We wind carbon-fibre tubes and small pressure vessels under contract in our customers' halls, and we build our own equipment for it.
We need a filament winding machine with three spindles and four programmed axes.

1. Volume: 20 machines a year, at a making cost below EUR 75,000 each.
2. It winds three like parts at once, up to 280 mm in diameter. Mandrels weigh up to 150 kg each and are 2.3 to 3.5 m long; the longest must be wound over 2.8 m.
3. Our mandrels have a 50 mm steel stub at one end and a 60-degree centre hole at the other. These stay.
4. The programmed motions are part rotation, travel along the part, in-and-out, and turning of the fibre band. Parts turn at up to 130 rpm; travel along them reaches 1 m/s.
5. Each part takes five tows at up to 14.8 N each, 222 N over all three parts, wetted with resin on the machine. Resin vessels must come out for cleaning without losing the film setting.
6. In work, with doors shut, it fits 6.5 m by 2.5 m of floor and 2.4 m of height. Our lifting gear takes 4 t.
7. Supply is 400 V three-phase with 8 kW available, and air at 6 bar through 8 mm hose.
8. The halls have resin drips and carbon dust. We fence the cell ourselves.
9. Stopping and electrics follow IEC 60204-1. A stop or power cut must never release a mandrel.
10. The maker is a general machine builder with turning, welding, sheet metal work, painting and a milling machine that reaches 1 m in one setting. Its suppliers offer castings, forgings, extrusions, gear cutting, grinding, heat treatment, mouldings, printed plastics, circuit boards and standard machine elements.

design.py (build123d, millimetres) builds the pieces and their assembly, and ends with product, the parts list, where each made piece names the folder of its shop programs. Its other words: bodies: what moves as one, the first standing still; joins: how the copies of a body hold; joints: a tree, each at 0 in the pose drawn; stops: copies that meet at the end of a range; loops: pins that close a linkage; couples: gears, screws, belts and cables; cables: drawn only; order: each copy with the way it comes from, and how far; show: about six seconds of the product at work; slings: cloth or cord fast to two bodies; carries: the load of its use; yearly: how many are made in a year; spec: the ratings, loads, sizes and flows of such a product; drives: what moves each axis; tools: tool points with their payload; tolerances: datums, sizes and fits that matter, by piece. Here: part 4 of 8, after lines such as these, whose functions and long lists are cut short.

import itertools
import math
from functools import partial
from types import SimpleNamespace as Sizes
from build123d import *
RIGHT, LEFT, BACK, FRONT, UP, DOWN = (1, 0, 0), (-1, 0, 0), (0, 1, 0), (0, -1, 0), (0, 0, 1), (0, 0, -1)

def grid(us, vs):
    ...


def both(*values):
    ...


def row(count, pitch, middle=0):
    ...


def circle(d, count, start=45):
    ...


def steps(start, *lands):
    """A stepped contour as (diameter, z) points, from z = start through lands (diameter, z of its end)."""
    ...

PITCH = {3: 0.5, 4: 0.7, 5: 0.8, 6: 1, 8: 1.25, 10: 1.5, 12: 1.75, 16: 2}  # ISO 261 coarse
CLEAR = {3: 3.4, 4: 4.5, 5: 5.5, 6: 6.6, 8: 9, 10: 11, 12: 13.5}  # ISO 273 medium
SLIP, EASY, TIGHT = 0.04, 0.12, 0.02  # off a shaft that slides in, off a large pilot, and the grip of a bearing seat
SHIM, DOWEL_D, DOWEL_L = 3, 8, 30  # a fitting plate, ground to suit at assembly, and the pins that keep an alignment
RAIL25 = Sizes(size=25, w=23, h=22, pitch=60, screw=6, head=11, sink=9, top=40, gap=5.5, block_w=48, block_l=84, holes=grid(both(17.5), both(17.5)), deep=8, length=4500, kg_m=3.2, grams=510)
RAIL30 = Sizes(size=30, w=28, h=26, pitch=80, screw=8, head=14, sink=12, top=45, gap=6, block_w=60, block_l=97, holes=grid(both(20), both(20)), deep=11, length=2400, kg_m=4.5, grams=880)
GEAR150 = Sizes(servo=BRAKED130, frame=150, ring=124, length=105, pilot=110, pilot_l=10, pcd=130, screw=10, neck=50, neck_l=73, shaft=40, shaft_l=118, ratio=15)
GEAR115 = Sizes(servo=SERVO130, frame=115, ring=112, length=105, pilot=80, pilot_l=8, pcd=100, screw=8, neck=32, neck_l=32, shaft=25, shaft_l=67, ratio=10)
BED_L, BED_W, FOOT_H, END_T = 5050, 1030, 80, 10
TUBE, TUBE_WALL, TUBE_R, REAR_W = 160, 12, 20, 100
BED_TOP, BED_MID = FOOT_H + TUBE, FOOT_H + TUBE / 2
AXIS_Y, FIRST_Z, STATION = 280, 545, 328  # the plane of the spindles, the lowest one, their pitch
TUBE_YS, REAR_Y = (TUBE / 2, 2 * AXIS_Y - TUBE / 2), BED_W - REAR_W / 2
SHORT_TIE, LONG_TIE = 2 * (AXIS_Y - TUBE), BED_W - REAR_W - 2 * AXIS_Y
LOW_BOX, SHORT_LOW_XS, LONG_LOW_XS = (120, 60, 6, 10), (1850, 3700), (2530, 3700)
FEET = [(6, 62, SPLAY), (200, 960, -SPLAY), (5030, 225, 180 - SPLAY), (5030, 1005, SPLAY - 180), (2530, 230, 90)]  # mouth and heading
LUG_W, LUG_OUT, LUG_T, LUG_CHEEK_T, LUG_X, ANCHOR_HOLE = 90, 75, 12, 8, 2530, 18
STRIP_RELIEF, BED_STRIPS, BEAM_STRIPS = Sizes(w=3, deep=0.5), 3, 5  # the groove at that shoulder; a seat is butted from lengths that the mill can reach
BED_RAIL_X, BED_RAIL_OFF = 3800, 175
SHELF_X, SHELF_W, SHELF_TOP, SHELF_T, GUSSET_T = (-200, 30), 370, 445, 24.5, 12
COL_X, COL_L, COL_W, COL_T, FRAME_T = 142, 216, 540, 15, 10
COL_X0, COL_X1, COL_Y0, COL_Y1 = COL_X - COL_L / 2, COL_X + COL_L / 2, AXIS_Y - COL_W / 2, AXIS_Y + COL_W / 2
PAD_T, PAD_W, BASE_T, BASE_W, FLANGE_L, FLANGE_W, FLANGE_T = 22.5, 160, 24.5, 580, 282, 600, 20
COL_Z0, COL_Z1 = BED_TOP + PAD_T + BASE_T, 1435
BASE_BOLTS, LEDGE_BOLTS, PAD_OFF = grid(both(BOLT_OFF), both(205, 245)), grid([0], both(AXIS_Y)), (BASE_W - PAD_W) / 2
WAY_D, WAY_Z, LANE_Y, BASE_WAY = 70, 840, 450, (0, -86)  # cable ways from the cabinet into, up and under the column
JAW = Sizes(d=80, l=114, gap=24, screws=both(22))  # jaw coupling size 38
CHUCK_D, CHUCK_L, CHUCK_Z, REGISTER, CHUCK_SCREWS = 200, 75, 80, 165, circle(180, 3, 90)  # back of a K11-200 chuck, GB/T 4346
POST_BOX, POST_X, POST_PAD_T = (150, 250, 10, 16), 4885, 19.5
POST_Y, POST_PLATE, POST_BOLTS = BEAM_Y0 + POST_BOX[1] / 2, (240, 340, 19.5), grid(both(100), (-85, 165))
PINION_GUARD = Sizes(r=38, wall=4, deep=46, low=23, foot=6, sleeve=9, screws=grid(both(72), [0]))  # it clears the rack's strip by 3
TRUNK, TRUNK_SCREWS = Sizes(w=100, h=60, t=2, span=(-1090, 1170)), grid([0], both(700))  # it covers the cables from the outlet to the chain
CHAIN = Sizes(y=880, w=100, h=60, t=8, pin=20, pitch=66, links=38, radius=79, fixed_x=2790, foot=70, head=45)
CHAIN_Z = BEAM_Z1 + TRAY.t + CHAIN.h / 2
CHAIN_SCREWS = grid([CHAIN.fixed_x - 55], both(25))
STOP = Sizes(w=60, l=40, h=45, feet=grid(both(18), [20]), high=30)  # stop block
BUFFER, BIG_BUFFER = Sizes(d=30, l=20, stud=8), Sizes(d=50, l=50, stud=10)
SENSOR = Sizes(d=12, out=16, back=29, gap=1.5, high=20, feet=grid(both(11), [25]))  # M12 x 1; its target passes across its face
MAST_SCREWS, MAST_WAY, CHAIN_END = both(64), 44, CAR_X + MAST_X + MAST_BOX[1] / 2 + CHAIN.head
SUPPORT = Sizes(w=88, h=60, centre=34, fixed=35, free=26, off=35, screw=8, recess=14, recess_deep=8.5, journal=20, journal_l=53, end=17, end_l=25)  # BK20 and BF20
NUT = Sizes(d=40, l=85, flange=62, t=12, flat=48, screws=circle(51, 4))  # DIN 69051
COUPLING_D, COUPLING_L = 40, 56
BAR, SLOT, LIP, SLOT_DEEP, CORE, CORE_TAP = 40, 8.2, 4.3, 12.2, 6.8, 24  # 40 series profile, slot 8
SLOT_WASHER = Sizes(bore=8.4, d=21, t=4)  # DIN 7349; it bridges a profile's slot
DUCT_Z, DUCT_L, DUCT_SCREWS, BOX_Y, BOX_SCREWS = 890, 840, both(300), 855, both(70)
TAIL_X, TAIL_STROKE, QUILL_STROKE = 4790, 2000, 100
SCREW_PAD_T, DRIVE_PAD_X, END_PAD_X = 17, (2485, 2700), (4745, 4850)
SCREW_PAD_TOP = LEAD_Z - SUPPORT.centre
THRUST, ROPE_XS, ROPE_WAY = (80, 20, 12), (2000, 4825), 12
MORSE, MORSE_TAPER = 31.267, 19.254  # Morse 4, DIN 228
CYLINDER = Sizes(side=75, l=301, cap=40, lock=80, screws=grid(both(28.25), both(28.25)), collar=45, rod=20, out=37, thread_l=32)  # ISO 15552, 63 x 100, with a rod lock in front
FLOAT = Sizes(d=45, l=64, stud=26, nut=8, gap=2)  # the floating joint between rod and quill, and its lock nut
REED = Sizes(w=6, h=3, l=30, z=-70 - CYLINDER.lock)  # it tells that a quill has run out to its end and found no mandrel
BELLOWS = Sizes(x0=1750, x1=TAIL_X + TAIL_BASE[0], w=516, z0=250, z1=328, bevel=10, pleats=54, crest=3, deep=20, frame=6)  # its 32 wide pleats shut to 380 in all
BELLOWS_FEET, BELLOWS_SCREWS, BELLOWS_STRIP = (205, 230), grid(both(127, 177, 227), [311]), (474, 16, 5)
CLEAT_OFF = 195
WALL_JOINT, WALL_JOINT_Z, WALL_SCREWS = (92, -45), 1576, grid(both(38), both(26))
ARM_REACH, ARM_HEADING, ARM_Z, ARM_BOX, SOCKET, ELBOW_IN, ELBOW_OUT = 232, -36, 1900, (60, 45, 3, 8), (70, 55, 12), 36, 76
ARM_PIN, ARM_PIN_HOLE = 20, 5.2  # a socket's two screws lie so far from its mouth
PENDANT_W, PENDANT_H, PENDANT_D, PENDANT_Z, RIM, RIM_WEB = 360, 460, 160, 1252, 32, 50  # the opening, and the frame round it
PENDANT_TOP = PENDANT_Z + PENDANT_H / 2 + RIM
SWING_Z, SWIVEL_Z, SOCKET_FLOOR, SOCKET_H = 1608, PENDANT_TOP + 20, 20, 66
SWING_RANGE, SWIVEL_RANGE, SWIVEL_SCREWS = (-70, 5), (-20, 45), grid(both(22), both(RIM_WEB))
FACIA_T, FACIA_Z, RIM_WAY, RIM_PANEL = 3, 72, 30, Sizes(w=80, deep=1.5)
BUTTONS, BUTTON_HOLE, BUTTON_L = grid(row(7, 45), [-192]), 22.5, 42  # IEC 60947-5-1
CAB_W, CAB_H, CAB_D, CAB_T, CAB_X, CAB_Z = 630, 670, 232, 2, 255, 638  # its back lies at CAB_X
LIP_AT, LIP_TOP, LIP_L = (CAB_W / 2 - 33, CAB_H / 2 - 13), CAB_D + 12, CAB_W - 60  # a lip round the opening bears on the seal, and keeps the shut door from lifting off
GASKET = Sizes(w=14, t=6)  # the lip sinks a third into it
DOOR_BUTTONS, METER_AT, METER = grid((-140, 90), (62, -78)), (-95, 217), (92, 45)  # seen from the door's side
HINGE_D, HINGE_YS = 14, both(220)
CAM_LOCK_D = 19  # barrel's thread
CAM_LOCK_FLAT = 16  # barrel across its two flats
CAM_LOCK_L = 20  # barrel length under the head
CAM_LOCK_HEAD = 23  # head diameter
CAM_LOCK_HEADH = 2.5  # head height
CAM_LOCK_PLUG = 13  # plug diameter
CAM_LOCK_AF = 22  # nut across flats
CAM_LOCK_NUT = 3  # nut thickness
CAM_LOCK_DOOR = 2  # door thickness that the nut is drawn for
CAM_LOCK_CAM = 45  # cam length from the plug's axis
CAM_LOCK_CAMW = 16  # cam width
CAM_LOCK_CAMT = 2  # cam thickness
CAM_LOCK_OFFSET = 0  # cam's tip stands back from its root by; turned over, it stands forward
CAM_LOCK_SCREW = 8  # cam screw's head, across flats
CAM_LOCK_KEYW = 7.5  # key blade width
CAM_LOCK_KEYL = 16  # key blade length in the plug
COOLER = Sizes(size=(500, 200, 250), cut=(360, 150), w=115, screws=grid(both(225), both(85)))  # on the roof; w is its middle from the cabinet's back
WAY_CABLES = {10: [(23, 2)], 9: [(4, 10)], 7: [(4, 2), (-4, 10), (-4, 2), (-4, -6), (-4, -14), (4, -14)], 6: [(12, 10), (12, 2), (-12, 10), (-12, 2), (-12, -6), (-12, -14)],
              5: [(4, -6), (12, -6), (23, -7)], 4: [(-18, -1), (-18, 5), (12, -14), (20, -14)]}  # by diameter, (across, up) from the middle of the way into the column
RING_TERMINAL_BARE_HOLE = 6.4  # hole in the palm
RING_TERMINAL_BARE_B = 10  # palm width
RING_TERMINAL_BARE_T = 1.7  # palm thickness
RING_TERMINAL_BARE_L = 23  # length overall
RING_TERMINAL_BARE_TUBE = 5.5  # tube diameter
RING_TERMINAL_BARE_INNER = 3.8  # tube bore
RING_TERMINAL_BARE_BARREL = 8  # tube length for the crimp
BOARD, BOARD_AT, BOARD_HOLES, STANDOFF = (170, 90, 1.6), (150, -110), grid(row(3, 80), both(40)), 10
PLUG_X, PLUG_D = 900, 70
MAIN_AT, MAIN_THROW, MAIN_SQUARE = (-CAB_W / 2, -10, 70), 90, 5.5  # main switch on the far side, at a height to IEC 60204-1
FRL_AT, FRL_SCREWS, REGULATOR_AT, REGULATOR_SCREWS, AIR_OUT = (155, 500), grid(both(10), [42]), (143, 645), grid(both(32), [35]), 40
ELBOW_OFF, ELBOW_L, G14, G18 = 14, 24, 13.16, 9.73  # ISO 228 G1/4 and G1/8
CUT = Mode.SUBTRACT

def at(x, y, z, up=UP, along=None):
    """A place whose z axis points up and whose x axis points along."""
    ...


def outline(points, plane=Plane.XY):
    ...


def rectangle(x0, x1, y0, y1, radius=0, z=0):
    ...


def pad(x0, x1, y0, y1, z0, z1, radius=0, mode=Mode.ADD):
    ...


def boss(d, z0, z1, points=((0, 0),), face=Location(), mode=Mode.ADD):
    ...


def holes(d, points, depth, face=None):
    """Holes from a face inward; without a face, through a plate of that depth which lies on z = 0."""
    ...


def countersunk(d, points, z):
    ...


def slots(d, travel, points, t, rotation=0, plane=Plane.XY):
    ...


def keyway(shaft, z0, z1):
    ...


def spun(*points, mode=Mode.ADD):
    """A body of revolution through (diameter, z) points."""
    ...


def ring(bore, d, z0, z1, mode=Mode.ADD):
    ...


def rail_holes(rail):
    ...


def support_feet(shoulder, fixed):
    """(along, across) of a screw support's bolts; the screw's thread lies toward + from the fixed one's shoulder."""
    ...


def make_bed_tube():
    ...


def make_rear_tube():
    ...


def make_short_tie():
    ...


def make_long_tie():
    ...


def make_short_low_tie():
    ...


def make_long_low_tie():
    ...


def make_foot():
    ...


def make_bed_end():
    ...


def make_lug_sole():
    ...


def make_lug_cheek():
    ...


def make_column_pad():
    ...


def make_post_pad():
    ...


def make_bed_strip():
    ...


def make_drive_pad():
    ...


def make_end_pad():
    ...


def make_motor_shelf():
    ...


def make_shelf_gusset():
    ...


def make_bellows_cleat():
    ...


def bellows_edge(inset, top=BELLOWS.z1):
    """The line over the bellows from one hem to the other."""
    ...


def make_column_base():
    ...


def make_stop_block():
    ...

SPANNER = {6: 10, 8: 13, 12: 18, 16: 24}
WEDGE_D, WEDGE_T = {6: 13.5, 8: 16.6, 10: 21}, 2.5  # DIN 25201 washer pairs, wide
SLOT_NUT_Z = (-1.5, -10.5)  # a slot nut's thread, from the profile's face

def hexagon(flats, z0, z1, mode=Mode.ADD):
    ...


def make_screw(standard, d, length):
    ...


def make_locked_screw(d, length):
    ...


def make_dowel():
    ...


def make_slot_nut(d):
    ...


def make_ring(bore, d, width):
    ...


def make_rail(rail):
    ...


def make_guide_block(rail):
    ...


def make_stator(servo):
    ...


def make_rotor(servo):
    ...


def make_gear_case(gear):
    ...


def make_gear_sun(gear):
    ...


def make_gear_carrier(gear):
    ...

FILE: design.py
def make_spindle_coupling():
    with BuildPart() as coupling:
        ring(GEAR150.shaft, JAW.d, *both(JAW.l / 2))  # hubs and spider as one
        ring(JAW.d - 4, JAW.d + 2, *both(JAW.gap / 2), CUT)
        keyway(GEAR150.shaft, *both(JAW.l / 2))
        holes(8, grid([0], JAW.screws), 25, at(-JAW.d / 2, 0, 0, LEFT))
    return coupling.part


def make_screw_coupling(bore):
    with BuildPart() as coupling:
        boss(COUPLING_D, 0, COUPLING_L)
        ring(COUPLING_D - 6, COUPLING_D + 1, 22, COUPLING_L - 22, CUT)
        boss(SUPPORT.end, 0, COUPLING_L / 2, mode=CUT)
        boss(bore, COUPLING_L / 2, COUPLING_L, mode=CUT)
    return coupling.part


def make_feed_screw(d, length):
    with BuildPart() as screw:
        boss(d, 0, length)
        boss(SUPPORT.journal, -SUPPORT.journal_l, length + SUPPORT.free - 2)
        boss(SUPPORT.end, -SUPPORT.journal_l - SUPPORT.end_l, 0)
    return screw.part


def make_feed_nut(d):
    with BuildPart() as nut:
        boss(NUT.flange, -NUT.t, 0)
        pad(*both(NUT.flange), *both(NUT.flat / 2), -NUT.t, 0, mode=Mode.INTERSECT)
        boss(NUT.d - SLIP, 0, NUT.l - NUT.t)
        boss(d, -NUT.t, NUT.l, mode=CUT)
        holes(CLEAR[6], NUT.screws, NUT.t, at(0, 0, 0))
    return nut.part


def make_support(fixed):
    length = SUPPORT.fixed if fixed else SUPPORT.free
    z0, top = -length * fixed, SUPPORT.h - SUPPORT.centre
    with BuildPart() as support:
        pad(*both(SUPPORT.w / 2), -SUPPORT.centre, top - 10, z0, z0 + length)
        pad(*both(26), 0, top, z0, z0 + length)
        boss(28.1, z0, z0 + length, mode=CUT)
        boss(36.1, z0 + 3.95, z0 + length - 3.95, mode=CUT)
        shoulders = at(0, top - 10, 0, BACK, UP)
        holes(CLEAR[SUPPORT.screw], support_feet(0, fixed), SUPPORT.h, shoulders)
        holes(SUPPORT.recess, support_feet(0, fixed), SUPPORT.recess_deep, shoulders)
    return support.part


def make_support_race(fixed):
    length = SUPPORT.fixed if fixed else SUPPORT.free
    z0 = -length * fixed
    with BuildPart() as race:
        ring(SUPPORT.journal - (0 if fixed else TIGHT / 2), 28, z0 - 4 * fixed, z0 + length)  # the free ring sits on a k5 journal
        ring(24, 36, z0 + 4, z0 + length - 4)
    return race.part


def make_support_nut():
    with BuildPart() as nut:
        pad(-15, 15, -15, 15, -11, 0, 4)
        boss(SUPPORT.journal, -11, 0, mode=CUT)
    return nut.part


def make_chuck():
    with BuildPart() as chuck:
        spun((REGISTER, 0), (CHUCK_D, 0), (CHUCK_D, CHUCK_L - 3), (CHUCK_D - 6, CHUCK_L), (65, CHUCK_L), (65, 5), (REGISTER, 5))
        with Locations(*[(u, v, CHUCK_L) for u, v in CHUCK_SCREWS]):
            CounterBoreHole(CLEAR[10] / 2, 8.5, 11)
        for angle in (30, 150, 270):  # stepped jaws, and the squares of the pinions
            jaw = [(25, 0), (104, 0), (104, 11), (78, 11), (78, 21), (52, 21), (52, 31), (25, 31)]
            extrude(outline([(r, CHUCK_L - 3 * (z == 0) + z) for r, z in jaw], Plane.XZ.rotated((0, 0, angle))), amount=14, both=True)
            with Locations(Rot(0, 0, angle + 35) * at(CHUCK_D / 2, 0, 32, RIGHT)):
                Box(12, 12, 30, mode=CUT)
                Cylinder(13, 4, mode=CUT)
    return chuck.part


def make_centre_body():
    with BuildPart() as body:
        spun((0, -102), (MORSE - 102 / MORSE_TAPER, -102), (MORSE + 7 / MORSE_TAPER, 7), (48, 7), (48, 25), (66, 35), (66, 82), (60, 86),
             (36.1, 86), (36.1, 76.05), (48.1, 76.05), (48.1, 44.95), (0, 44.95))
    return body.part


def make_centre_point():
    with BuildPart() as point:
        spun((0, 45), (48, 45), (48, 76), (36, 76), (36, 118), (0, 149))
    return point.part


def make_cylinder_body():
    half, lock = CYLINDER.side / 2, CYLINDER.lock
    with BuildPart() as body:
        pad(*both(half - 2), *both(half - 2), -CYLINDER.l, 0, 12)
        pad(*both(half), *both(half), 1 - lock, 0, 6)  # the rod lock's housing
        boss(16, 0, half + 20, face=at(0, 0, -lock / 2, RIGHT))  # air here opens it
        for z in (-CYLINDER.l, -lock - CYLINDER.cap):
            pad(*both(half), *both(half), z, z + CYLINDER.cap, 6)
            boss(16, 0, half + 20, face=at(0, 0, z + CYLINDER.cap / 2, RIGHT))  # push-in throttle
        boss(CYLINDER.collar - 0.1, 0, 27)
        boss(63, -60.5 - lock - QUILL_STROKE - 20, -60.5 - lock, mode=CUT)
        boss(CYLINDER.rod + 0.1, -70 - lock, 27, mode=CUT)
        pad(*both(REED.w / 2), 2 - half, 2 - half + REED.h, CYLINDER.cap - CYLINDER.l, -lock - CYLINDER.cap, mode=CUT)  # slot for a switch
        holes(8, CYLINDER.screws, 16, at(0, 0, 0))
    return body.part


def make_cylinder_rod():
    with BuildPart() as rod:
        boss(62.9, -60.5 - CYLINDER.lock - QUILL_STROKE - 20, -60.5 - CYLINDER.lock - QUILL_STROKE)
        boss(CYLINDER.rod, -70 - CYLINDER.lock - QUILL_STROKE, CYLINDER.out)
        boss(16, 0, CYLINDER.out + CYLINDER.thread_l)
    return rod.part


def make_rod_nut():
    with BuildPart() as nut:
        hexagon(SPANNER[16], 0, FLOAT.nut)
        holes(16, [(0, 0)], FLOAT.nut)
    return nut.part


def make_floating_joint():
    with BuildPart() as joint:  # socket and ball stud as one
        hexagon(27, -FLOAT.l, -FLOAT.l / 2)
        boss(FLOAT.d, 18 - FLOAT.l, -8)
        hexagon(SPANNER[16], -8, 0)
        boss(16, 0, FLOAT.stud)
        holes(16, [(0, 0)], FLOAT.stud, at(0, 0, -FLOAT.l, DOWN))
    return joint.part


def make_cylinder_switch():
    with BuildPart() as switch:
        pad(*both(REED.w / 2), -1, REED.h, *both(REED.l / 2))
    return switch.part


def make_buffer(size):
    with BuildPart() as buffer:
        boss(size.d, 0, size.l)
        boss(size.stud, -1.25 * size.stud, 0)
    return buffer.part


def make_limit_switch():
    with BuildPart() as switch:
        boss(SENSOR.d, -SENSOR.back, SENSOR.out)
        hexagon(17, 0, 4)  # its lock nut
    return switch.part


def make_guide_rope():
    length = ROPE_XS[1] - ROPE_XS[0]
    with BuildPart() as rope:
        spun((0, -10), *steps(-10, (6, 50), (3, length - 50), (6, length + 10)), (0, length + 10))
    return rope.part


def make_bellows():
    length = BELLOWS.x1 - BELLOWS.x0 - 2 * BELLOWS.frame
    pitch, (inner, outer) = (length - BELLOWS.crest) / BELLOWS.pleats, BELLOWS_FEET
    crests = [pitch * k for k in range(BELLOWS.pleats + 1)]
    folds = [(x + ahead, depth) for x in crests for ahead, depth in ((0, 0), (BELLOWS.crest, 0), ((pitch + BELLOWS.crest) / 2, BELLOWS.deep))]
    leg = [(outer, BELLOWS.z0), (outer, BED_TOP), (inner, BED_TOP), (inner, BELLOWS.z1 - 28)]
    with BuildPart() as bellows:
        loft([outline(bellows_edge(1 + depth) + bellows_edge(3 + depth)[::-1], Plane.YZ.offset(x)) for x, depth in folds[:-1]], ruled=True)
        stiffener = bellows_edge(2) + [(-y, z) for y, z in leg] + leg[::-1]  # one in each crest; its feet slide on the bed
        extrude([outline(stiffener, Plane.YZ.offset(x)).face() for x in crests], amount=BELLOWS.crest)
        holes(CLEAR[5], BELLOWS_SCREWS, BELLOWS.crest, at(BELLOWS.crest, 0, 0, RIGHT))
    return bellows.part


def link_sides(length, eye, pin):
    """The two side plates of a chain link from x = 0 on: an outer lobe with an eye, an inner one with a pin."""
    outside, lobe = CHAIN.w / 2, CHAIN.h / 2 + 0.3
    middle, inside = outside - CHAIN.t / 2, outside - CHAIN.t
    pad(0, length, *both(CHAIN.h / 2), inside, outside)
    boss(CHAIN.h, inside, outside, [(0, 0)] * eye + [(length, 0)] * pin)
    if eye:
        pad(*both(lobe), *both(lobe), inside, middle + 0.02, mode=CUT)
        boss(CHAIN.pin + 0.04, inside, outside, mode=CUT)
    if pin:
        pad(length - lobe, length + lobe, *both(lobe), middle, outside, mode=CUT)
        boss(CHAIN.pin, middle, outside - 1, [(length, 0)])
    mirror(about=Plane.XY)


def make_chain_link():
    with BuildPart() as link:
        link_sides(CHAIN.pitch, True, True)
        with Locations(*grid([CHAIN.pitch / 2], both(CHAIN.h / 2 - 2.5))):
            Box(24, 5, CHAIN.w - 2 * CHAIN.t)
    return link.part


def make_chain_foot():
    floor = 4 - CHAIN.h / 2
    with BuildPart() as foot:
        link_sides(CHAIN.foot, False, True)
        pad(0, 30, -CHAIN.h / 2, floor, *both(CHAIN.w / 2))
        holes(CLEAR[6], CHAIN_SCREWS, 4, at(CHAIN.foot - CHAIN.fixed_x, floor, 0, BACK))
    return foot.part


def make_chain_head():
    flange = at(CHAIN.head, 0, 0, RIGHT)
    with BuildPart() as head:
        link_sides(CHAIN.head, True, False)
        pad(CHAIN.head - 4, CHAIN.head, -24, 24, *both(75))
        holes(CLEAR[5], grid([0], MAST_SCREWS), 4, flange)
        boss(MAST_WAY - 0.4, -1, 6, face=flange)  # lines the hole in the mast
        boss(MAST_WAY - 5, -4, 6, face=flange, mode=CUT)
    return head.part


def make_trunking():
    with BuildPart() as trunking:
        pad(*both(TRUNK.w / 2), *TRUNK.span, 0, TRUNK.h)
        pad(*both(TRUNK.w / 2 - TRUNK.t), *TRUNK.span, TRUNK.t, TRUNK.h - TRUNK.t, mode=CUT)
        holes(CLEAR[6], TRUNK_SCREWS, TRUNK.t)
        holes(12, TRUNK_SCREWS, TRUNK.t, at(0, 0, TRUNK.h))
    return trunking.part


def make_corner_bracket():
    with BuildPart() as bracket:
        extrude(outline([(0, 0), (BAR, 0), (BAR, 6), (6, BAR), (0, BAR)], Plane.YZ), amount=18, both=True)
        pad(-14, 14, 6, BAR, 6, BAR, mode=CUT)
        holes(CLEAR[8], [(0, 26)], 6)
        holes(CLEAR[8], [(0, 26)], 6, at(0, 0, 0, FRONT))
    return bracket.part


def make_duct():
    with BuildPart() as duct:
        pad(-15, 15, *both(DUCT_L / 2), 0, 30)
        pad(-13.5, 13.5, *both(DUCT_L / 2), 2, 28.5, mode=CUT)
        with Locations(*[(0, y, 16) for y in row(41, 20)]):
            Box(32, 8, 20, mode=CUT)
        holes(CLEAR[6], grid([0], DUCT_SCREWS), 2)
        holes(12, grid([0], DUCT_SCREWS), 2, at(0, 0, 30))
    return duct.part


def make_unit(size, screw, lug, ribs=0):
    """A housed unit that stands on z = 0, with a fixing lug above and below."""
    width, height, depth = size
    with BuildPart() as unit:
        pad(*both(width / 2), *both(height / 2), 0, depth, 3)
        pad(*both(10), *both(lug + 7), 0, 2)
        holes(CLEAR[screw], grid([0], both(lug)), 2)
        for y in row(ribs, height / (ribs + 1)):  # plugs and terminals
            pad(*both(width / 4), y - 8, y + 8, depth, depth + 10)
    return unit.part


# ================================================================ pendant arm, controls and air set
SOCKET_SCREWS = at(SOCKET[0] / 2, 0, -ARM_PIN, RIGHT), at(0, SOCKET[1] / 2, -ARM_PIN, BACK)
ELBOW_MOUTHS = [at(0, 0, -ELBOW_OUT, DOWN, LEFT), at(ELBOW_OUT, 0, 0, RIGHT, UP)]


def tube_socket(face, depth):
    """The socket of an arm joint, with its two screws' threads; the face lies in its mouth."""
    extrude(face * rectangle(*both(ARM_BOX[0] / 2 + 0.1), *both(ARM_BOX[1] / 2 + 0.1), ARM_BOX[3]), amount=-depth, mode=CUT)
    for screw in SOCKET_SCREWS:
        holes(5, [(0, 0)], 6, face * screw)


def swivel_seat(limits):
    """The bearing of an arm joint under z = 0, with the groove that limits its turn."""
    spun((0, 0), (40.1, 0), (40.1, -7.95), (48.1, -7.95), (48.1, -14.05), (0, -14.05), mode=CUT)
    with BuildSketch() as groove:
        with BuildLine():
            arc = CenterArc((0, 0), 28.5, limits[0], limits[1] - limits[0])
        SlotArc(arc, 6.05)
    extrude(groove.sketch, amount=12, dir=DOWN, mode=CUT)


def make_wall_joint():
    reach, drop = COL_Y0 - WALL_JOINT[1], WALL_JOINT_Z - SWING_Z
    wall = at(0, reach, drop, BACK)
    with BuildPart() as joint:
        boss(66, 2 * drop, 0)
        pad(-26, 26, 0, reach, 2 * drop + 4, -4)
        pad(-48, 48, reach - 10, reach, drop - 36, drop + 36)
        swivel_seat([ARM_HEADING + a for a in SWING_RANGE])
        boss(44, 2 * drop + 4, -16, mode=CUT)
        boss(30, -20, 0, mode=CUT)
        holes(30, [(0, 0)], reach, wall)
        holes(CLEAR[6], WALL_SCREWS, 10, wall)
    return joint.part


def make_swivel_foot():
    low = PENDANT_TOP - SWIVEL_Z
    with BuildPart() as foot:
        boss(72, low, 0)
        pad(*both(32), *both(RIM_WEB + 10), low, low + 5, 8)
        swivel_seat([ARM_HEADING - a for a in SWIVEL_RANGE[::-1]])
        boss(34, low, 0, mode=CUT)
        boss(RIM_WAY + 10, low, low + 5, mode=CUT)
        holes(CLEAR[6], SWIVEL_SCREWS, 5, at(0, 0, low + 5))
    return foot.part


def make_joint_cap():
    with BuildPart() as cap:
        spun((0, 0), (62, 0), (60, 12), (50, 16), (0, 16))
    return cap.part


def make_brake_lever():
    with BuildPart() as lever:
        boss(12, 0, 14)
        pad(-4, 4, 0, 26, 8, 14, 3)
    return lever.part


def make_swivel_socket():
    with BuildPart() as socket:
        spun((0, -14), (48, -14), (48, -8), (40, -8), (40, 0), (66, 0), (66, 14), (0, 14))
        pad(*both(SOCKET[0] / 2), *both(SOCKET[1] / 2), 14, SOCKET_H, SOCKET[2])
        boss(6, -11, 0, [(28.5, 0)])
        tube_socket(at(0, 0, SOCKET_H), SOCKET_H - SOCKET_FLOOR)
        boss(30, -14, SOCKET_H, mode=CUT)
    return socket.part


ELBOW_FACE = at(-13, 0, 13, (-1, 0, 1), BACK)


def make_elbow():
    half = SOCKET[0] / 2
    with BuildPart() as elbow:
        extrude(outline([(-half, -ELBOW_OUT), (half, -ELBOW_OUT), (half, -half), (ELBOW_OUT, -half), (ELBOW_OUT, half), (half - 26, half), (-half, 26 - half)], Plane.XZ), amount=SOCKET[1] / 2, both=True)
        fillet([e for e in elbow.edges() if abs(e.center().Y) > 1 and max(e.center().X, -e.center().Z) < ELBOW_OUT - 1], 5)
        extrude(outline([(-24, -50), (24, -50), (24, -24), (50, -24), (50, 24), (12, 24), (-24, -12)], Plane.XZ), amount=17, both=True, mode=CUT)
        for mouth in ELBOW_MOUTHS:
            tube_socket(mouth, ELBOW_OUT - ELBOW_IN)
        holes(4, [(0, 0)], 11, ELBOW_FACE)
    return elbow.part


def make_elbow_cap():
    with BuildPart() as cap:
        pad(*both(SOCKET[1] / 2), *both(31), 0, 4, 4)
        countersunk(4, [(0, 0)], 4)
    return cap.part


def make_panel_unit(size, studs, depth, keys):
    width, height = size
    with BuildPart() as unit:
        pad(*both(width / 2), *both(height / 2), 0, 7, 4)
        pad(*both(width / 2 - 17.5), *both(height / 2 - 10.5), -depth, 0, 3)
        holes(4, studs, 6, at(0, 0, 0, DOWN))
        if keys:
            with Locations((0, 0, 7)), GridLocations(14.5, 15.5, 14, 5):
                Box(12, 12, 3)
        else:
            pad(*both(118), *both(94), 5, 7, mode=CUT)
    return unit.part


def make_screen_glass():
    with BuildPart() as glass:
        pad(*both(118), *both(94), 5, 6.5)
    return glass.part


def make_panel_switch(kind):
    with BuildPart() as switch:
        boss(22, -16, 0)
        boss(19, -BUTTON_L, 0)
        if kind == "stop":
            spun((0, 0), (29, 0), (29, 8), (22, 10), (22, 16), (38, 17), (38, 25), (28, 30), (0, 31))
        else:
            spun((0, 0), (29, 0), (29, 7), (25, 10), (0, 10))
            pad(-4, 4, -12, 12, 10, 23, 2)
    return switch.part


def panel_catches(opening):
    for side in (-1, 1):
        extrude(outline([(side * (opening / 2 + x), z) for x, z in ((-1, -CAB_T), (0.6, -CAB_T), (-1, -14))], Plane.XZ), amount=6, both=True)


def make_meter():
    with BuildPart() as meter:
        pad(-48, 48, -24, 24, 0, 6, 2)
        pad(*both(METER[0] / 2 - 0.1), *both(METER[1] / 2 - 0.1), -40, 0)
        pad(-38, 38, -12, 16, 5.5, 6, mode=CUT)
        panel_catches(METER[0])
    return meter.part


def make_cooler():
    width, depth, height = COOLER.size
    with BuildPart() as cooler:
        pad(*both(width / 2), *both(depth / 2), 0, height, 8)
        holes(6, COOLER.screws, 14, at(0, 0, 0, DOWN))
        slots(6, 160, grid(both(115), row(12, 14)), -3, plane=Plane(at(0, -depth / 2, height / 2, FRONT)))  # for the hall's air
    return cooler.part


def make_column_seal():
    wall = CAB_T + COL_T
    with BuildPart() as seal:
        boss(WAY_D - 8, -wall, 0)
        for d, lanes in WAY_CABLES.items():
            holes(d + 0.2, [(u, -v) for u, v in lanes], wall, at(0, 0, 0))
    return seal.part


def make_cam_lock_barrel():
    with BuildPart() as barrel:
        Cylinder(CAM_LOCK_D / 2, CAM_LOCK_L, align=(Align.CENTER, Align.CENTER, Align.MAX))
        Box(CAM_LOCK_D, CAM_LOCK_FLAT, 2 * CAM_LOCK_L, mode=Mode.INTERSECT)
        Cylinder(CAM_LOCK_HEAD / 2, CAM_LOCK_HEADH, align=(Align.CENTER, Align.CENTER, Align.MIN))
        chamfer(barrel.edges().group_by(Axis.Z)[-1], 0.4 * CAM_LOCK_HEADH)
        Cylinder(CAM_LOCK_PLUG / 2 + 0.05, 3 * CAM_LOCK_L, mode=Mode.SUBTRACT)
    return barrel.part


def make_cam_lock_plug():
    root = -CAM_LOCK_L - 0.2  # the cam's near side
    with BuildPart() as plug:
        with Locations((0, 0, CAM_LOCK_HEADH)):
            Cylinder(CAM_LOCK_PLUG / 2, CAM_LOCK_HEADH + CAM_LOCK_L + 0.2, align=(Align.CENTER, Align.CENTER, Align.MAX))
            Box(2.3, CAM_LOCK_KEYW + 0.3, 2 * CAM_LOCK_KEYL + 1, mode=Mode.SUBTRACT)  # keyway
        with BuildSketch(Plane.XY.offset(root - CAM_LOCK_CAMT)):
            Circle(CAM_LOCK_CAMW / 2)
            Rectangle(CAM_LOCK_CAMW / 2 + 4, CAM_LOCK_CAMW, align=(Align.MIN, Align.CENTER))
        extrude(amount=CAM_LOCK_CAMT)
        with Locations((CAM_LOCK_CAMW / 2 + 2, 0, root)):  # the step of an offset cam
            Box(CAM_LOCK_CAMT, CAM_LOCK_CAMW, CAM_LOCK_OFFSET + CAM_LOCK_CAMT, align=(Align.MIN, Align.CENTER, Align.MAX))
        with Locations((CAM_LOCK_CAMW / 2 + 2, 0, root - CAM_LOCK_OFFSET)):
            Box(CAM_LOCK_CAM - CAM_LOCK_CAMW / 2 - 2, CAM_LOCK_CAMW, CAM_LOCK_CAMT, align=(Align.MIN, Align.CENTER, Align.MAX))
        fillet(plug.edges().filter_by(Axis.Z).group_by(Axis.X)[-1], 3)
        with BuildSketch(Plane.XY.offset(root - 5.5)):
            RegularPolygon(CAM_LOCK_SCREW / 2, 6, major_radius=False)
        extrude(amount=5.5 - CAM_LOCK_CAMT)  # the cam's screw
    return plug.part


def make_cam_lock_nut():
    with BuildPart() as nut:
        with BuildSketch(Plane.XY.offset(-CAM_LOCK_DOOR - CAM_LOCK_NUT)):
            RegularPolygon(CAM_LOCK_AF / 2, 6, major_radius=False)
            Circle(CAM_LOCK_D / 2 + 0.05, mode=Mode.SUBTRACT)
        extrude(amount=CAM_LOCK_NUT)
    return nut.part


def make_ring_terminal_bare_lug():
    end = RING_TERMINAL_BARE_L - RING_TERMINAL_BARE_B / 2
    with BuildPart() as lug:
        with BuildSketch():
            Circle(RING_TERMINAL_BARE_B / 2)
            with Locations((RING_TERMINAL_BARE_B / 4, 0)):
                Rectangle(RING_TERMINAL_BARE_B / 2 + 0.2, RING_TERMINAL_BARE_B)
            Circle(RING_TERMINAL_BARE_HOLE / 2, mode=Mode.SUBTRACT)
        extrude(amount=RING_TERMINAL_BARE_T)
        with BuildSketch(Plane.YZ.offset(RING_TERMINAL_BARE_B / 2)):  # the flat palm opens into the tube
            with Locations((0, RING_TERMINAL_BARE_T / 2)):
                RectangleRounded(RING_TERMINAL_BARE_B, RING_TERMINAL_BARE_T, 0.2 * RING_TERMINAL_BARE_T)
        with BuildSketch(Plane.YZ.offset(end - RING_TERMINAL_BARE_BARREL)):
            with Locations((0, RING_TERMINAL_BARE_TUBE / 2)):
                RectangleRounded(RING_TERMINAL_BARE_TUBE, RING_TERMINAL_BARE_TUBE, RING_TERMINAL_BARE_TUBE / 2 - 0.02)  # as good as round
        loft()
        with BuildSketch(Plane.YZ.offset(end - RING_TERMINAL_BARE_BARREL)):
            with Locations((0, RING_TERMINAL_BARE_TUBE / 2)):
                Circle(RING_TERMINAL_BARE_TUBE / 2)
        extrude(amount=RING_TERMINAL_BARE_BARREL)
        with BuildSketch(Plane.YZ.offset(end)):
            with Locations((0, RING_TERMINAL_BARE_TUBE / 2)):
                Circle(RING_TERMINAL_BARE_INNER / 2)
        extrude(amount=-RING_TERMINAL_BARE_BARREL, mode=Mode.SUBTRACT)
        with Locations((end - RING_TERMINAL_BARE_BARREL + 1.3, 0, RING_TERMINAL_BARE_TUBE)):
            Cylinder(0.8, RING_TERMINAL_BARE_TUBE, mode=Mode.SUBTRACT)  # to see that the wire is home
    return lug.part


def make_limiter():
    with BuildPart() as limiter:
        ring(CLEAR[6], PINION_GUARD.sleeve, -PINION_GUARD.foot, 0)
        ring(CLEAR[6], 16, 0, 1.5)
    return limiter.part


def make_earth_stud():
    with BuildPart() as stud:
        boss(6, 0, 12)
    return stud.part


def make_hinge_half(pin):
    with BuildPart() as half:
        r, (start, land) = HINGE_D / 2, (-40, 12) if pin else (0, -12)
        boss(HINGE_D, start, start + 40)
        extrude(outline([(0, 0), (r, 0), (r, land), (0, land / 2)], Plane.XY.offset(start)), amount=40)  # drop-shaped, with a flat for the weld
        boss(8 if pin else 8.1, 0, 25 if pin else 27, mode=Mode.ADD if pin else CUT)
    return half.part


def make_gland():
    with BuildPart() as gland:
        hexagon(30, 0, 6)
        spun((0, -10), (25, -10), (25, 6), (29, 8), (29, 22), (22, 28), (0, 28))
        boss(15, -10, 28, mode=CUT)
    return gland.part


def make_grommet(hole, wall):
    with BuildPart() as grommet:
        spun((hole - 8, 3), (hole + 8, 3), (hole + 8, 0), (hole, 0), (hole, -wall), (hole + 2, -wall), (hole - 2, -wall - 3), (hole - 8, -wall - 3))
    return grommet.part


def make_door_seal():
    (u, v), half = LIP_AT, GASKET.w / 2
    with BuildPart() as seal:
        pad(*both(u + half), *both(v + half), -GASKET.t, 0, half)
        pad(*both(u - half), *both(v - half), -GASKET.t, 0, mode=CUT)
    return seal.part


def make_main_switch():
    with BuildPart() as switch:
        pad(-24, 24, -24, 24, -CAB_T - 50, -CAB_T, 4)
        boss(22, -CAB_T, 9)
        spun((0, 9), (8.1, 9), (8.1, -19.95), (40.2, -19.95), (40.2, -26.05), (0, -26.05), mode=CUT)
        with BuildSketch(Plane.XY.offset(-26)) as groove:
            with BuildLine():
                arc = CenterArc((0, 0), 15, 0, MAIN_THROW)
            SlotArc(arc, 4.05)
        extrude(groove.sketch, amount=-5, mode=CUT)
    return switch.part

def make_switch_spindle():
    with BuildPart() as spindle:
        spun((0, 12), (8, 12), (8, -20), (40, -20), (40, -26), (0, -26))
        boss(4, -30, -26, [(15, 0)])
        pad(*both(MAIN_SQUARE / 2), *both(MAIN_SQUARE / 2), 12, 24)
        holes(3, [(0, 0)], 8, at(0, 0, 24))
    return spindle.part


def make_switch_bezel():
    with BuildPart() as bezel:
        spun((22, 0), (60, 0), (60, 6), (50, 10), (22, 10))
    return bezel.part


def make_switch_knob():
    with BuildPart() as knob:
        boss(44, 12, 16)
        pad(-6, 6, -26, 26, 12, 32, 4)
        pad(*both((MAIN_SQUARE + SLIP) / 2), *both((MAIN_SQUARE + SLIP) / 2), 12, 24, mode=CUT)
        spun((0, 24), (CLEAR[3], 24), (CLEAR[3], 26), (6.5, 26), (6.5, 32), (0, 32), mode=CUT)
    return knob.part


def make_mains_plug():
    with BuildPart() as plug:
        spun((0, 0), (26, 0), (34, 25), (PLUG_D - 8, 40), (PLUG_D, 95), (57, 95), (57, 140), (52, 140), (52, 100), (0, 100))
        boss(6, 100, 136, circle(30, 5))
    return plug.part


def make_standoff():
    with BuildPart() as post:
        hexagon(5.5, 0, STANDOFF)
        boss(3, -6, 0)
        holes(3, [(0, 0)], 6, at(0, 0, STANDOFF))
    return post.part


def wall_tab(screws, half):
    pad(*both(half), 0, screws[0][1] + 8, 0, 2)
    pad(*both(14), 0, 12, 0, AIR_OUT)
    holes(CLEAR[5], screws, 2)


AIR_UP, AIR_ALONG, BOWL_XS = at(0, 0, AIR_OUT, BACK), at(0, 0, AIR_OUT, RIGHT), both(34)


def air_ports(half):
    return at(-half, 0, AIR_OUT, LEFT), at(half, 0, AIR_OUT, RIGHT)


def make_air_elbow():
    with BuildPart() as elbow:
        boss(G14, -8, 0)
        hexagon(17, 0, 5)
        boss(16, 0, ELBOW_OFF + 8)
        boss(15, 0, ELBOW_L, face=at(0, 0, ELBOW_OFF, LEFT))
        boss(6, -8, ELBOW_OFF + 4, mode=CUT)
        boss(8.2, -2, ELBOW_L, face=at(0, 0, ELBOW_OFF, LEFT), mode=CUT)
    return elbow.part


def make_filter_head():
    with BuildPart() as head:
        wall_tab(FRL_SCREWS, 18)
        for x in BOWL_XS:
            pad(x - 26, x + 26, -20, 16, AIR_OUT - 26, AIR_OUT + 26, 5)
        holes(42, grid(BOWL_XS, [0]), 6, at(0, -20, AIR_OUT, FRONT))
        boss(26, -62, 62, face=AIR_ALONG)
        boss(34, 0, 42, [(BOWL_XS[0], 0)], AIR_UP)
        boss(16, 0, 34, [(BOWL_XS[1], 0)], AIR_UP)
        for port in air_ports(62):
            holes(G14, [(0, 0)], 10, port)
        holes(G18, [(BOWL_XS[0], 0)], 8, at(0, 0, AIR_OUT + 26))
    return head.part


def make_bowl():
    with BuildPart() as bowl:
        spun((42, -5), (42, 0), (44, 0), (44, 70), (34, 80), (10, 82), (10, 90), (0, 90), (0, 78), (32, 76), (37, 68), (37, -5))
    return bowl.part


def make_gauge():
    with BuildPart() as dial:
        spun((0, -7), (G18, -7), (G18, 0), (14, 0), (14, 6), (42, 8), (42, 24), (37, 24), (37, 22), (0, 22))
    return dial.part


def make_regulator():
    with BuildPart() as body:
        wall_tab(REGULATOR_SCREWS, 40)
        pad(-26, 26, -26, 16, AIR_OUT - 26, AIR_OUT + 26, 6)
        boss(44, 0, 40, face=AIR_UP)
        boss(32, 0, 76, face=AIR_UP)
        for port in air_ports(26):
            holes(G14, [(0, 0)], 10, port)
        holes(G18, [(0, 0)], 8, at(0, 0, AIR_OUT + 26))
    return body.part


def make_air_cock():
    with BuildPart() as cock:
        spun((0, -9), (G14, -9), (G14, 0), (20, 0), (20, 40), (15, 42), (15, 62), (0, 62))
        hexagon(21, 2, 10)
        hexagon(21, 30, 38)
        boss(10, 0, 16, face=at(0, 0, 20, FRONT))
        boss(8.2, -9, 62, mode=CUT)
    return cock.part


def make_cock_lever():
    with BuildPart() as lever:
        pad(-2.5, 2.5, -58, -16, 14, 26)
    return lever.part


# ================================================================ parts list: each piece, its places and the bodies that carry it
BLUE, CREAM, WHITE, GREY = "#444b61 paint", "#ebe4c6 paint", "#f0f1f2 paint", "#c6c8c6 paint"
BLACK, BRIGHT, SILVER, MOTOR_BLACK = "blackened steel", "bright steel", "anodised aluminium", "#17181b paint"
STEEL, SHEET, C45, ALLOY, STAINLESS = "mild steel S235", "steel DC01", "steel C45", "alloy steel 42CrMo4", "stainless steel 304"
PLATE_ALU, PROFILE_ALU = "aluminium 6061-T6", "aluminium 6063-T6"
PARTS = {}


def piece(name, maker, entry, places, body, article=None):
    """A body's name with {} stands for three, one at each level; several bodies share the places evenly."""
    places = places if isinstance(places, list) else [places]
    bodies = body if isinstance(body, list) else [body.format(k) for k in (1, 2, 3)]
    PARTS[name] = Sizes(maker=maker, entry=entry, article=article or name, places=places, bodies=[bodies[k * len(bodies) // len(places)] for k in range(len(places))])


def made(name, maker, places, body="frame", material=STEEL, finish=BLUE, **more):
    piece(name, maker, dict(folder=maker.__name__.removeprefix("make_"), material=material, finish=finish, **more), places, body)


def bought(name, sold_as, maker, places, body="frame", material="steel", finish=BRIGHT, article=None, **more):
    piece(name, maker, dict(bought=sold_as, material=material, finish=finish, **more), places, body, article)


def screws(name, d, length, places, body="frame", standard="ISO4762", finish=BLACK):
    size = f"{d}x{length}" if standard == "TAPPING" else f"M{d}x{length}"
    head = {"ISO4762": "Socket", "ISO7380": "Button"}.get(standard) if finish == BLACK else None
    piece(name, partial(make_screw, standard, d, length), {"bought": f"{standard} {size}", "finish": finish}, places, body, head and f"{head} head screw {size}")


def on(places, points=((0, 0),), z=0, flip=False):
    """Places at points of the plane z of each of some places, or of each copy of a piece."""
    places = PARTS[places].places if isinstance(places, str) else places if isinstance(places, list) else [places]
    return [place * at(u, v, z, DOWN if flip else UP) for place in places for u, v in points]


def within(places, *inner):
    return [place * one for place in on(places) for one in inner]


def thread(d, start, end, male=False, pitch=None):
    return {"male": male, "d": d, "pitch": pitch or PITCH[d], "from": list(start), "to": list(end)}


def threads(d, z0, z1, points=((0, 0),), **more):
    return [thread(d, (u, v, z0), (u, v, z1), **more) for u, v in points]


def slot_nuts(name, d, places):
    bought(name, f"T-slot nut for profile, slot 8, M{d}, steel, with locating ball", partial(make_slot_nut, d), places, "slide", finish="zinc steel", article=f"Slot nut M{d}",
           grams=10, threads=threads(d, *SLOT_NUT_Z))


def guide_name(rail):
    return f"profile rail and carriage {rail.size}, standard, {rail.length} long"


def guide_rails(name, rail, places, screw_l, body="frame"):
    bought(name, guide_name(rail), partial(make_rail, rail), places, body, "bearing steel", "ground steel", grams=rail.kg_m * rail.length)
    screws(f"{name} screw", rail.screw, screw_l, on(name, grid(rail_holes(rail), [0]), rail.h - rail.sink), body)


def guide_blocks(name, rail, places, grip, screw_l, body):
    bought(name, guide_name(rail), partial(make_guide_block, rail), places, body, "bearing steel", "ground steel", grams=rail.grams,
           threads=threads(rail.screw, rail.top, rail.top - rail.deep, rail.holes))
    if rail is RAIL25:
        locked_screws(f"{name} screw", rail.screw, screw_l, on(name, rail.holes, rail.top + grip), body)
    else:
        screws(f"{name} screw", rail.screw, screw_l, on(name, rail.holes, rail.top + grip), body)


def servo_motor(name, rating, servo, grams, places, body, rotor, screw_l):
    sold_as = f"AC servo motor {rating}, {servo.frame} flange, with absolute encoder"
    bought(f"{name} stator", sold_as, partial(make_stator, servo), places, body, finish=MOTOR_BLACK, grams=0.7 * grams)
    bought(f"{name} rotor", sold_as, partial(make_rotor, servo), places, rotor, grams=0.3 * grams)
    screws(f"{name} motor screw", servo.screw, screw_l, on(places, circle(servo.pcd, 4), -servo.flange, True), body)


def geared_servo(name, rating, gear, grams, places, body, shaft, grip, screw_l):
    sold_as = f"planetary reducer {gear.ratio}:1, size {gear.frame}, with clamp hub"
    bought(f"{name} reducer", sold_as, partial(make_gear_case, gear), places, body, finish=MOTOR_BLACK, grams=0.72 * grams[1],
           threads=threads(gear.screw, 0, -17, circle(gear.pcd, 4)) + threads(gear.servo.screw, -gear.length, 16 - gear.length, circle(gear.servo.pcd, 4)))
    bought(f"{name} carrier", sold_as, partial(make_gear_carrier, gear), places, shaft[0], grams=0.18 * grams[1],
           threads=threads(8, gear.shaft_l, gear.shaft_l - 20) if gear is GEAR115 else [])
    bought(f"{name} sun", sold_as, partial(make_gear_sun, gear), places, shaft[1], grams=0.1 * grams[1])
    screws(f"{name} reducer screw", gear.screw, screw_l, on(places, circle(gear.pcd, 4), grip), body)
    servo_motor(name, rating, gear.servo, grams[0], on(places, z=-gear.length), body, shaft[1], 25 if gear.servo.screw == 8 else 16)


def buffers(name, stop, size, body="frame"):
    bought(f"{name} buffer", f"cellular rubber buffer {size.d} x {size.l}, stud M{size.stud}", partial(make_buffer, size), within(f"{name} stop", at(0, 0, stop.high, FRONT)), body,
           "rubber", "black rubber", grams=round(size.d ** 2 * size.l / 1000), threads=threads(size.stud, 0, -1.25 * size.stud, male=True))


def end_stops(name, places, body="frame"):
    made(f"{name} stop", make_stop_block, places, body, finish=BLACK)
    screws(f"{name} stop screw", 8, 60, on(places, STOP.feet, STOP.h), body)
    buffers(name, STOP, BUFFER, body)


def limit_switches(name, holder, body="frame"):
    bought(f"{name} switch", "inductive proximity sensor M12, 4 mm, 24 V PNP, normally closed", make_limit_switch, within(holder, at(0, 0, SENSOR.high, FRONT)), body, "brass", "nickel",
           grams=25, threads=threads(SENSOR.d, 0, -SENSOR.back, male=True, pitch=1))


def grommets(name, hole, wall, places, body="frame"):
    bought(name, f"open rubber edge grommet, hole {hole}, wall {wall}", partial(make_grommet, hole, wall), places, body, "rubber EPDM", "black rubber", grams=round(hole * (wall + 8) / 70))


def locked_screws(name, d, length, places, body="frame"):
    bought(name, f"socket head screw M{d}, {length} long, with captive wedge-lock washer", partial(make_locked_screw, d, length), places, body, finish=BLACK,
           grams=round(d * d * (3 * d + length) / 170), threads=threads(d, 0, WEDGE_T - length, male=True))


def slot_screws(name, length, places):
    """M8 screws whose heads lie over a profile's slot."""
    bought(f"{name} washer", "heavy washer DIN 7349, 8.4 x 21 x 4", partial(make_ring, SLOT_WASHER.bore, SLOT_WASHER.d, SLOT_WASHER.t), places, "slide", finish="zinc steel",
           article="Slot washer", grams=9)
    screws(f"{name} screw", 8, length, on(places, z=SLOT_WASHER.t), "slide", finish="zinc steel")


def dowels(name, places, body="frame"):
    piece(name, make_dowel, {"bought": f"ISO2338 {DOWEL_D}x{DOWEL_L}", "finish": BRIGHT}, places, body, "Dowel")


def feed_screw(name, sold_as, d, length, lead, place, nut_at, bore, bodies):
    fixed, turning, moving = bodies
    far, clamp_z = on(place, z=length), -SUPPORT.fixed - 4
    bought(f"{name} screw", sold_as, partial(make_feed_screw, d, length), place, turning, grams=round(0.006 * d * d * length),
           threads=threads(d, 0, length, male=True, pitch=lead) + threads(SUPPORT.journal, -SUPPORT.journal_l, clamp_z + 2, male=True, pitch=1))
    bought(f"{name} nut", sold_as, partial(make_feed_nut, d), on(place, z=nut_at), moving, grams=570, threads=threads(d, -NUT.t, NUT.l - NUT.t, pitch=lead))
    screws(f"{name} nut screw", 6, 25, on(f"{name} nut", NUT.screws, -NUT.t, True), moving)
    for kind, unit, is_fixed, where in (("fixed", "BK20, angular contact pair", True, place), ("free", "BF20, ball bearing", False, far)):
        bought(f"{name} {kind} support", f"screw support bearing unit {unit}", partial(make_support, is_fixed), where, fixed, finish=BLACK, grams=900)
        bought(f"{name} {kind} race", f"screw support bearing unit {unit}", partial(make_support_race, is_fixed), where, turning, grams=100)
    feet = [place * at(x, SUPPORT.h - SUPPORT.centre - 10 - SUPPORT.recess_deep, z, BACK) for z, x in support_feet(0, True) + support_feet(length, False)]
    screws(f"{name} support screw", SUPPORT.screw, 55, feet, fixed)
    bought(f"{name} lock nut", "lock nut M20 x 1 for BK20", make_support_nut, on(place, z=clamp_z), turning, finish=BLACK, grams=45, threads=threads(SUPPORT.journal, 0, -11, pitch=1))
    bought(f"{name} coupling", f"disc coupling with clamp hubs, 40 x 56, bores 17 and {bore}", partial(make_screw_coupling, bore), on(place, z=-SUPPORT.journal_l, flip=True), turning,
           "aluminium", SILVER, grams=140)


def socket_threads(mouths):
    return [thread(5, place.position, (place * Pos(0, 0, -5)).position) for place in within(mouths, *SOCKET_SCREWS)]


def crank_places(x, line):
    """The places of a cranked line's three tubes; each one's x axis points to the inside of the bends."""
    way = math.copysign(1, line[-1][0] - line[0][0])
    return [at(x, y, z, (0, way * s, c), (0, way * c, -s)) for (y, z), (c, s) in zip(line, circle(2, 8, 0)[:3])]


def chain_links(travel):
    """(x, z, heading) of each link of the drag chain, with the carriage moved by travel."""
    def track(s):
        turn = min(max(s - loop, 0) / CHAIN.radius, math.pi)
        return CHAIN.fixed_x + min(s, loop, 2 * loop + math.pi * CHAIN.radius - s) + CHAIN.radius * math.sin(turn), CHAIN_Z + CHAIN.radius * (1 - math.cos(turn))

    loop = CHAIN.links * CHAIN.pitch / 2
    for _ in range(5):
        pins, s = [track(0)], 0
        while len(pins) <= CHAIN.links:
            while (short := CHAIN.pitch - math.dist(track(s), pins[-1])) > 1e-6:
                s += short
            pins.append(track(s))
        loop += (CHAIN_END + travel - pins[-1][0]) / 2
    return [(*a, math.degrees(math.atan2(b[1] - a[1], b[0] - a[0]))) for a, b in zip(pins, pins[1:])]


# ---------------------------------------------------------------- bed
LUGS = ([at(LUG_X, 0, FOOT_H, UP, FRONT), at(LUG_X, BED_W, FOOT_H, UP, BACK)]
        + [at(x, y, FOOT_H, UP, out) for x, out in ((0, LEFT), (BED_L, RIGHT)) for y in row(2, BED_W - LUG_W - 10, BED_W / 2)])
made("Bed tube", make_bed_tube, [at(END_T, y, BED_MID, RIGHT) for y in TUBE_YS])
made("Rear tube", make_rear_tube, at(END_T, REAR_Y, BED_MID, RIGHT))
made("Short tie", make_short_tie, [at(x, TUBE + SHORT_TIE, BED_MID, FRONT) for x in (COL_X, BED_L - 110)])
made("Long tie", make_long_tie, [at(x, BED_W - REAR_W, BED_MID, FRONT) for x in (COL_X, POST_X)])
made("Short low tie", make_short_low_tie, [at(x, TUBE + SHORT_TIE, FOOT_H + LOW_BOX[1] / 2, FRONT) for x in SHORT_LOW_XS])
made("Long low tie", make_long_low_tie, [at(x, BED_W - REAR_W, FOOT_H + LOW_BOX[1] / 2, FRONT) for x in LONG_LOW_XS])
made("Bed end", make_bed_end, [at(x, 0, FOOT_H, RIGHT) for x in (0, BED_L - END_T)])
made("Foot", make_foot, [Pos(x, y, FOOT_H / 2) * Rot(0, 0, heading) * at(0, 0, 0, RIGHT) for x, y, heading in FEET])
made("Lug sole", make_lug_sole, LUGS)
made("Lug cheek", make_lug_cheek, within(LUGS, *[at(0, y + LUG_CHEEK_T / 2, LUG_T, FRONT) for y in both((LUG_W - LUG_CHEEK_T) / 2)]))
made("Column pad", make_column_pad, [at(COL_X, AXIS_Y + y, BED_TOP, UP, along) for y, along in zip(both(PAD_OFF), (RIGHT, LEFT))])
made("Post pad", make_post_pad, at(POST_X, POST_Y, BED_TOP))
BED_SEATS = [at(BED_RAIL_X, AXIS_Y + y, BED_TOP) for y in both(BED_RAIL_OFF)]
made("Bed strip", make_bed_strip, on(BED_SEATS, grid(row(BED_STRIPS, RAIL30.length / BED_STRIPS), [0])))
made("Drive pad", make_drive_pad, at(DRIVE_PAD_X[0], AXIS_Y, SCREW_PAD_TOP - SCREW_PAD_T))
made("End pad", make_end_pad, at(END_PAD_X[0], AXIS_Y, SCREW_PAD_TOP - SCREW_PAD_T))
made("Motor shelf", make_motor_shelf, at(0, AXIS_Y, SHELF_TOP - SHELF_T))
made("Shelf gusset", make_shelf_gusset, [at(0, AXIS_Y + y + GUSSET_T / 2, SHELF_TOP - SHELF_T, FRONT) for y in both(SHELF_W / 2 - 20)])
made("Bed cleat", make_bellows_cleat, [at(BELLOWS.x0, AXIS_Y + y, BED_TOP, UP, BACK) for y in both(CLEAT_OFF)])

# ---------------------------------------------------------------- headstock and upper bracket
made("Column base", make_column_base, at(COL_X, AXIS_Y, COL_Z0 - BASE_T))
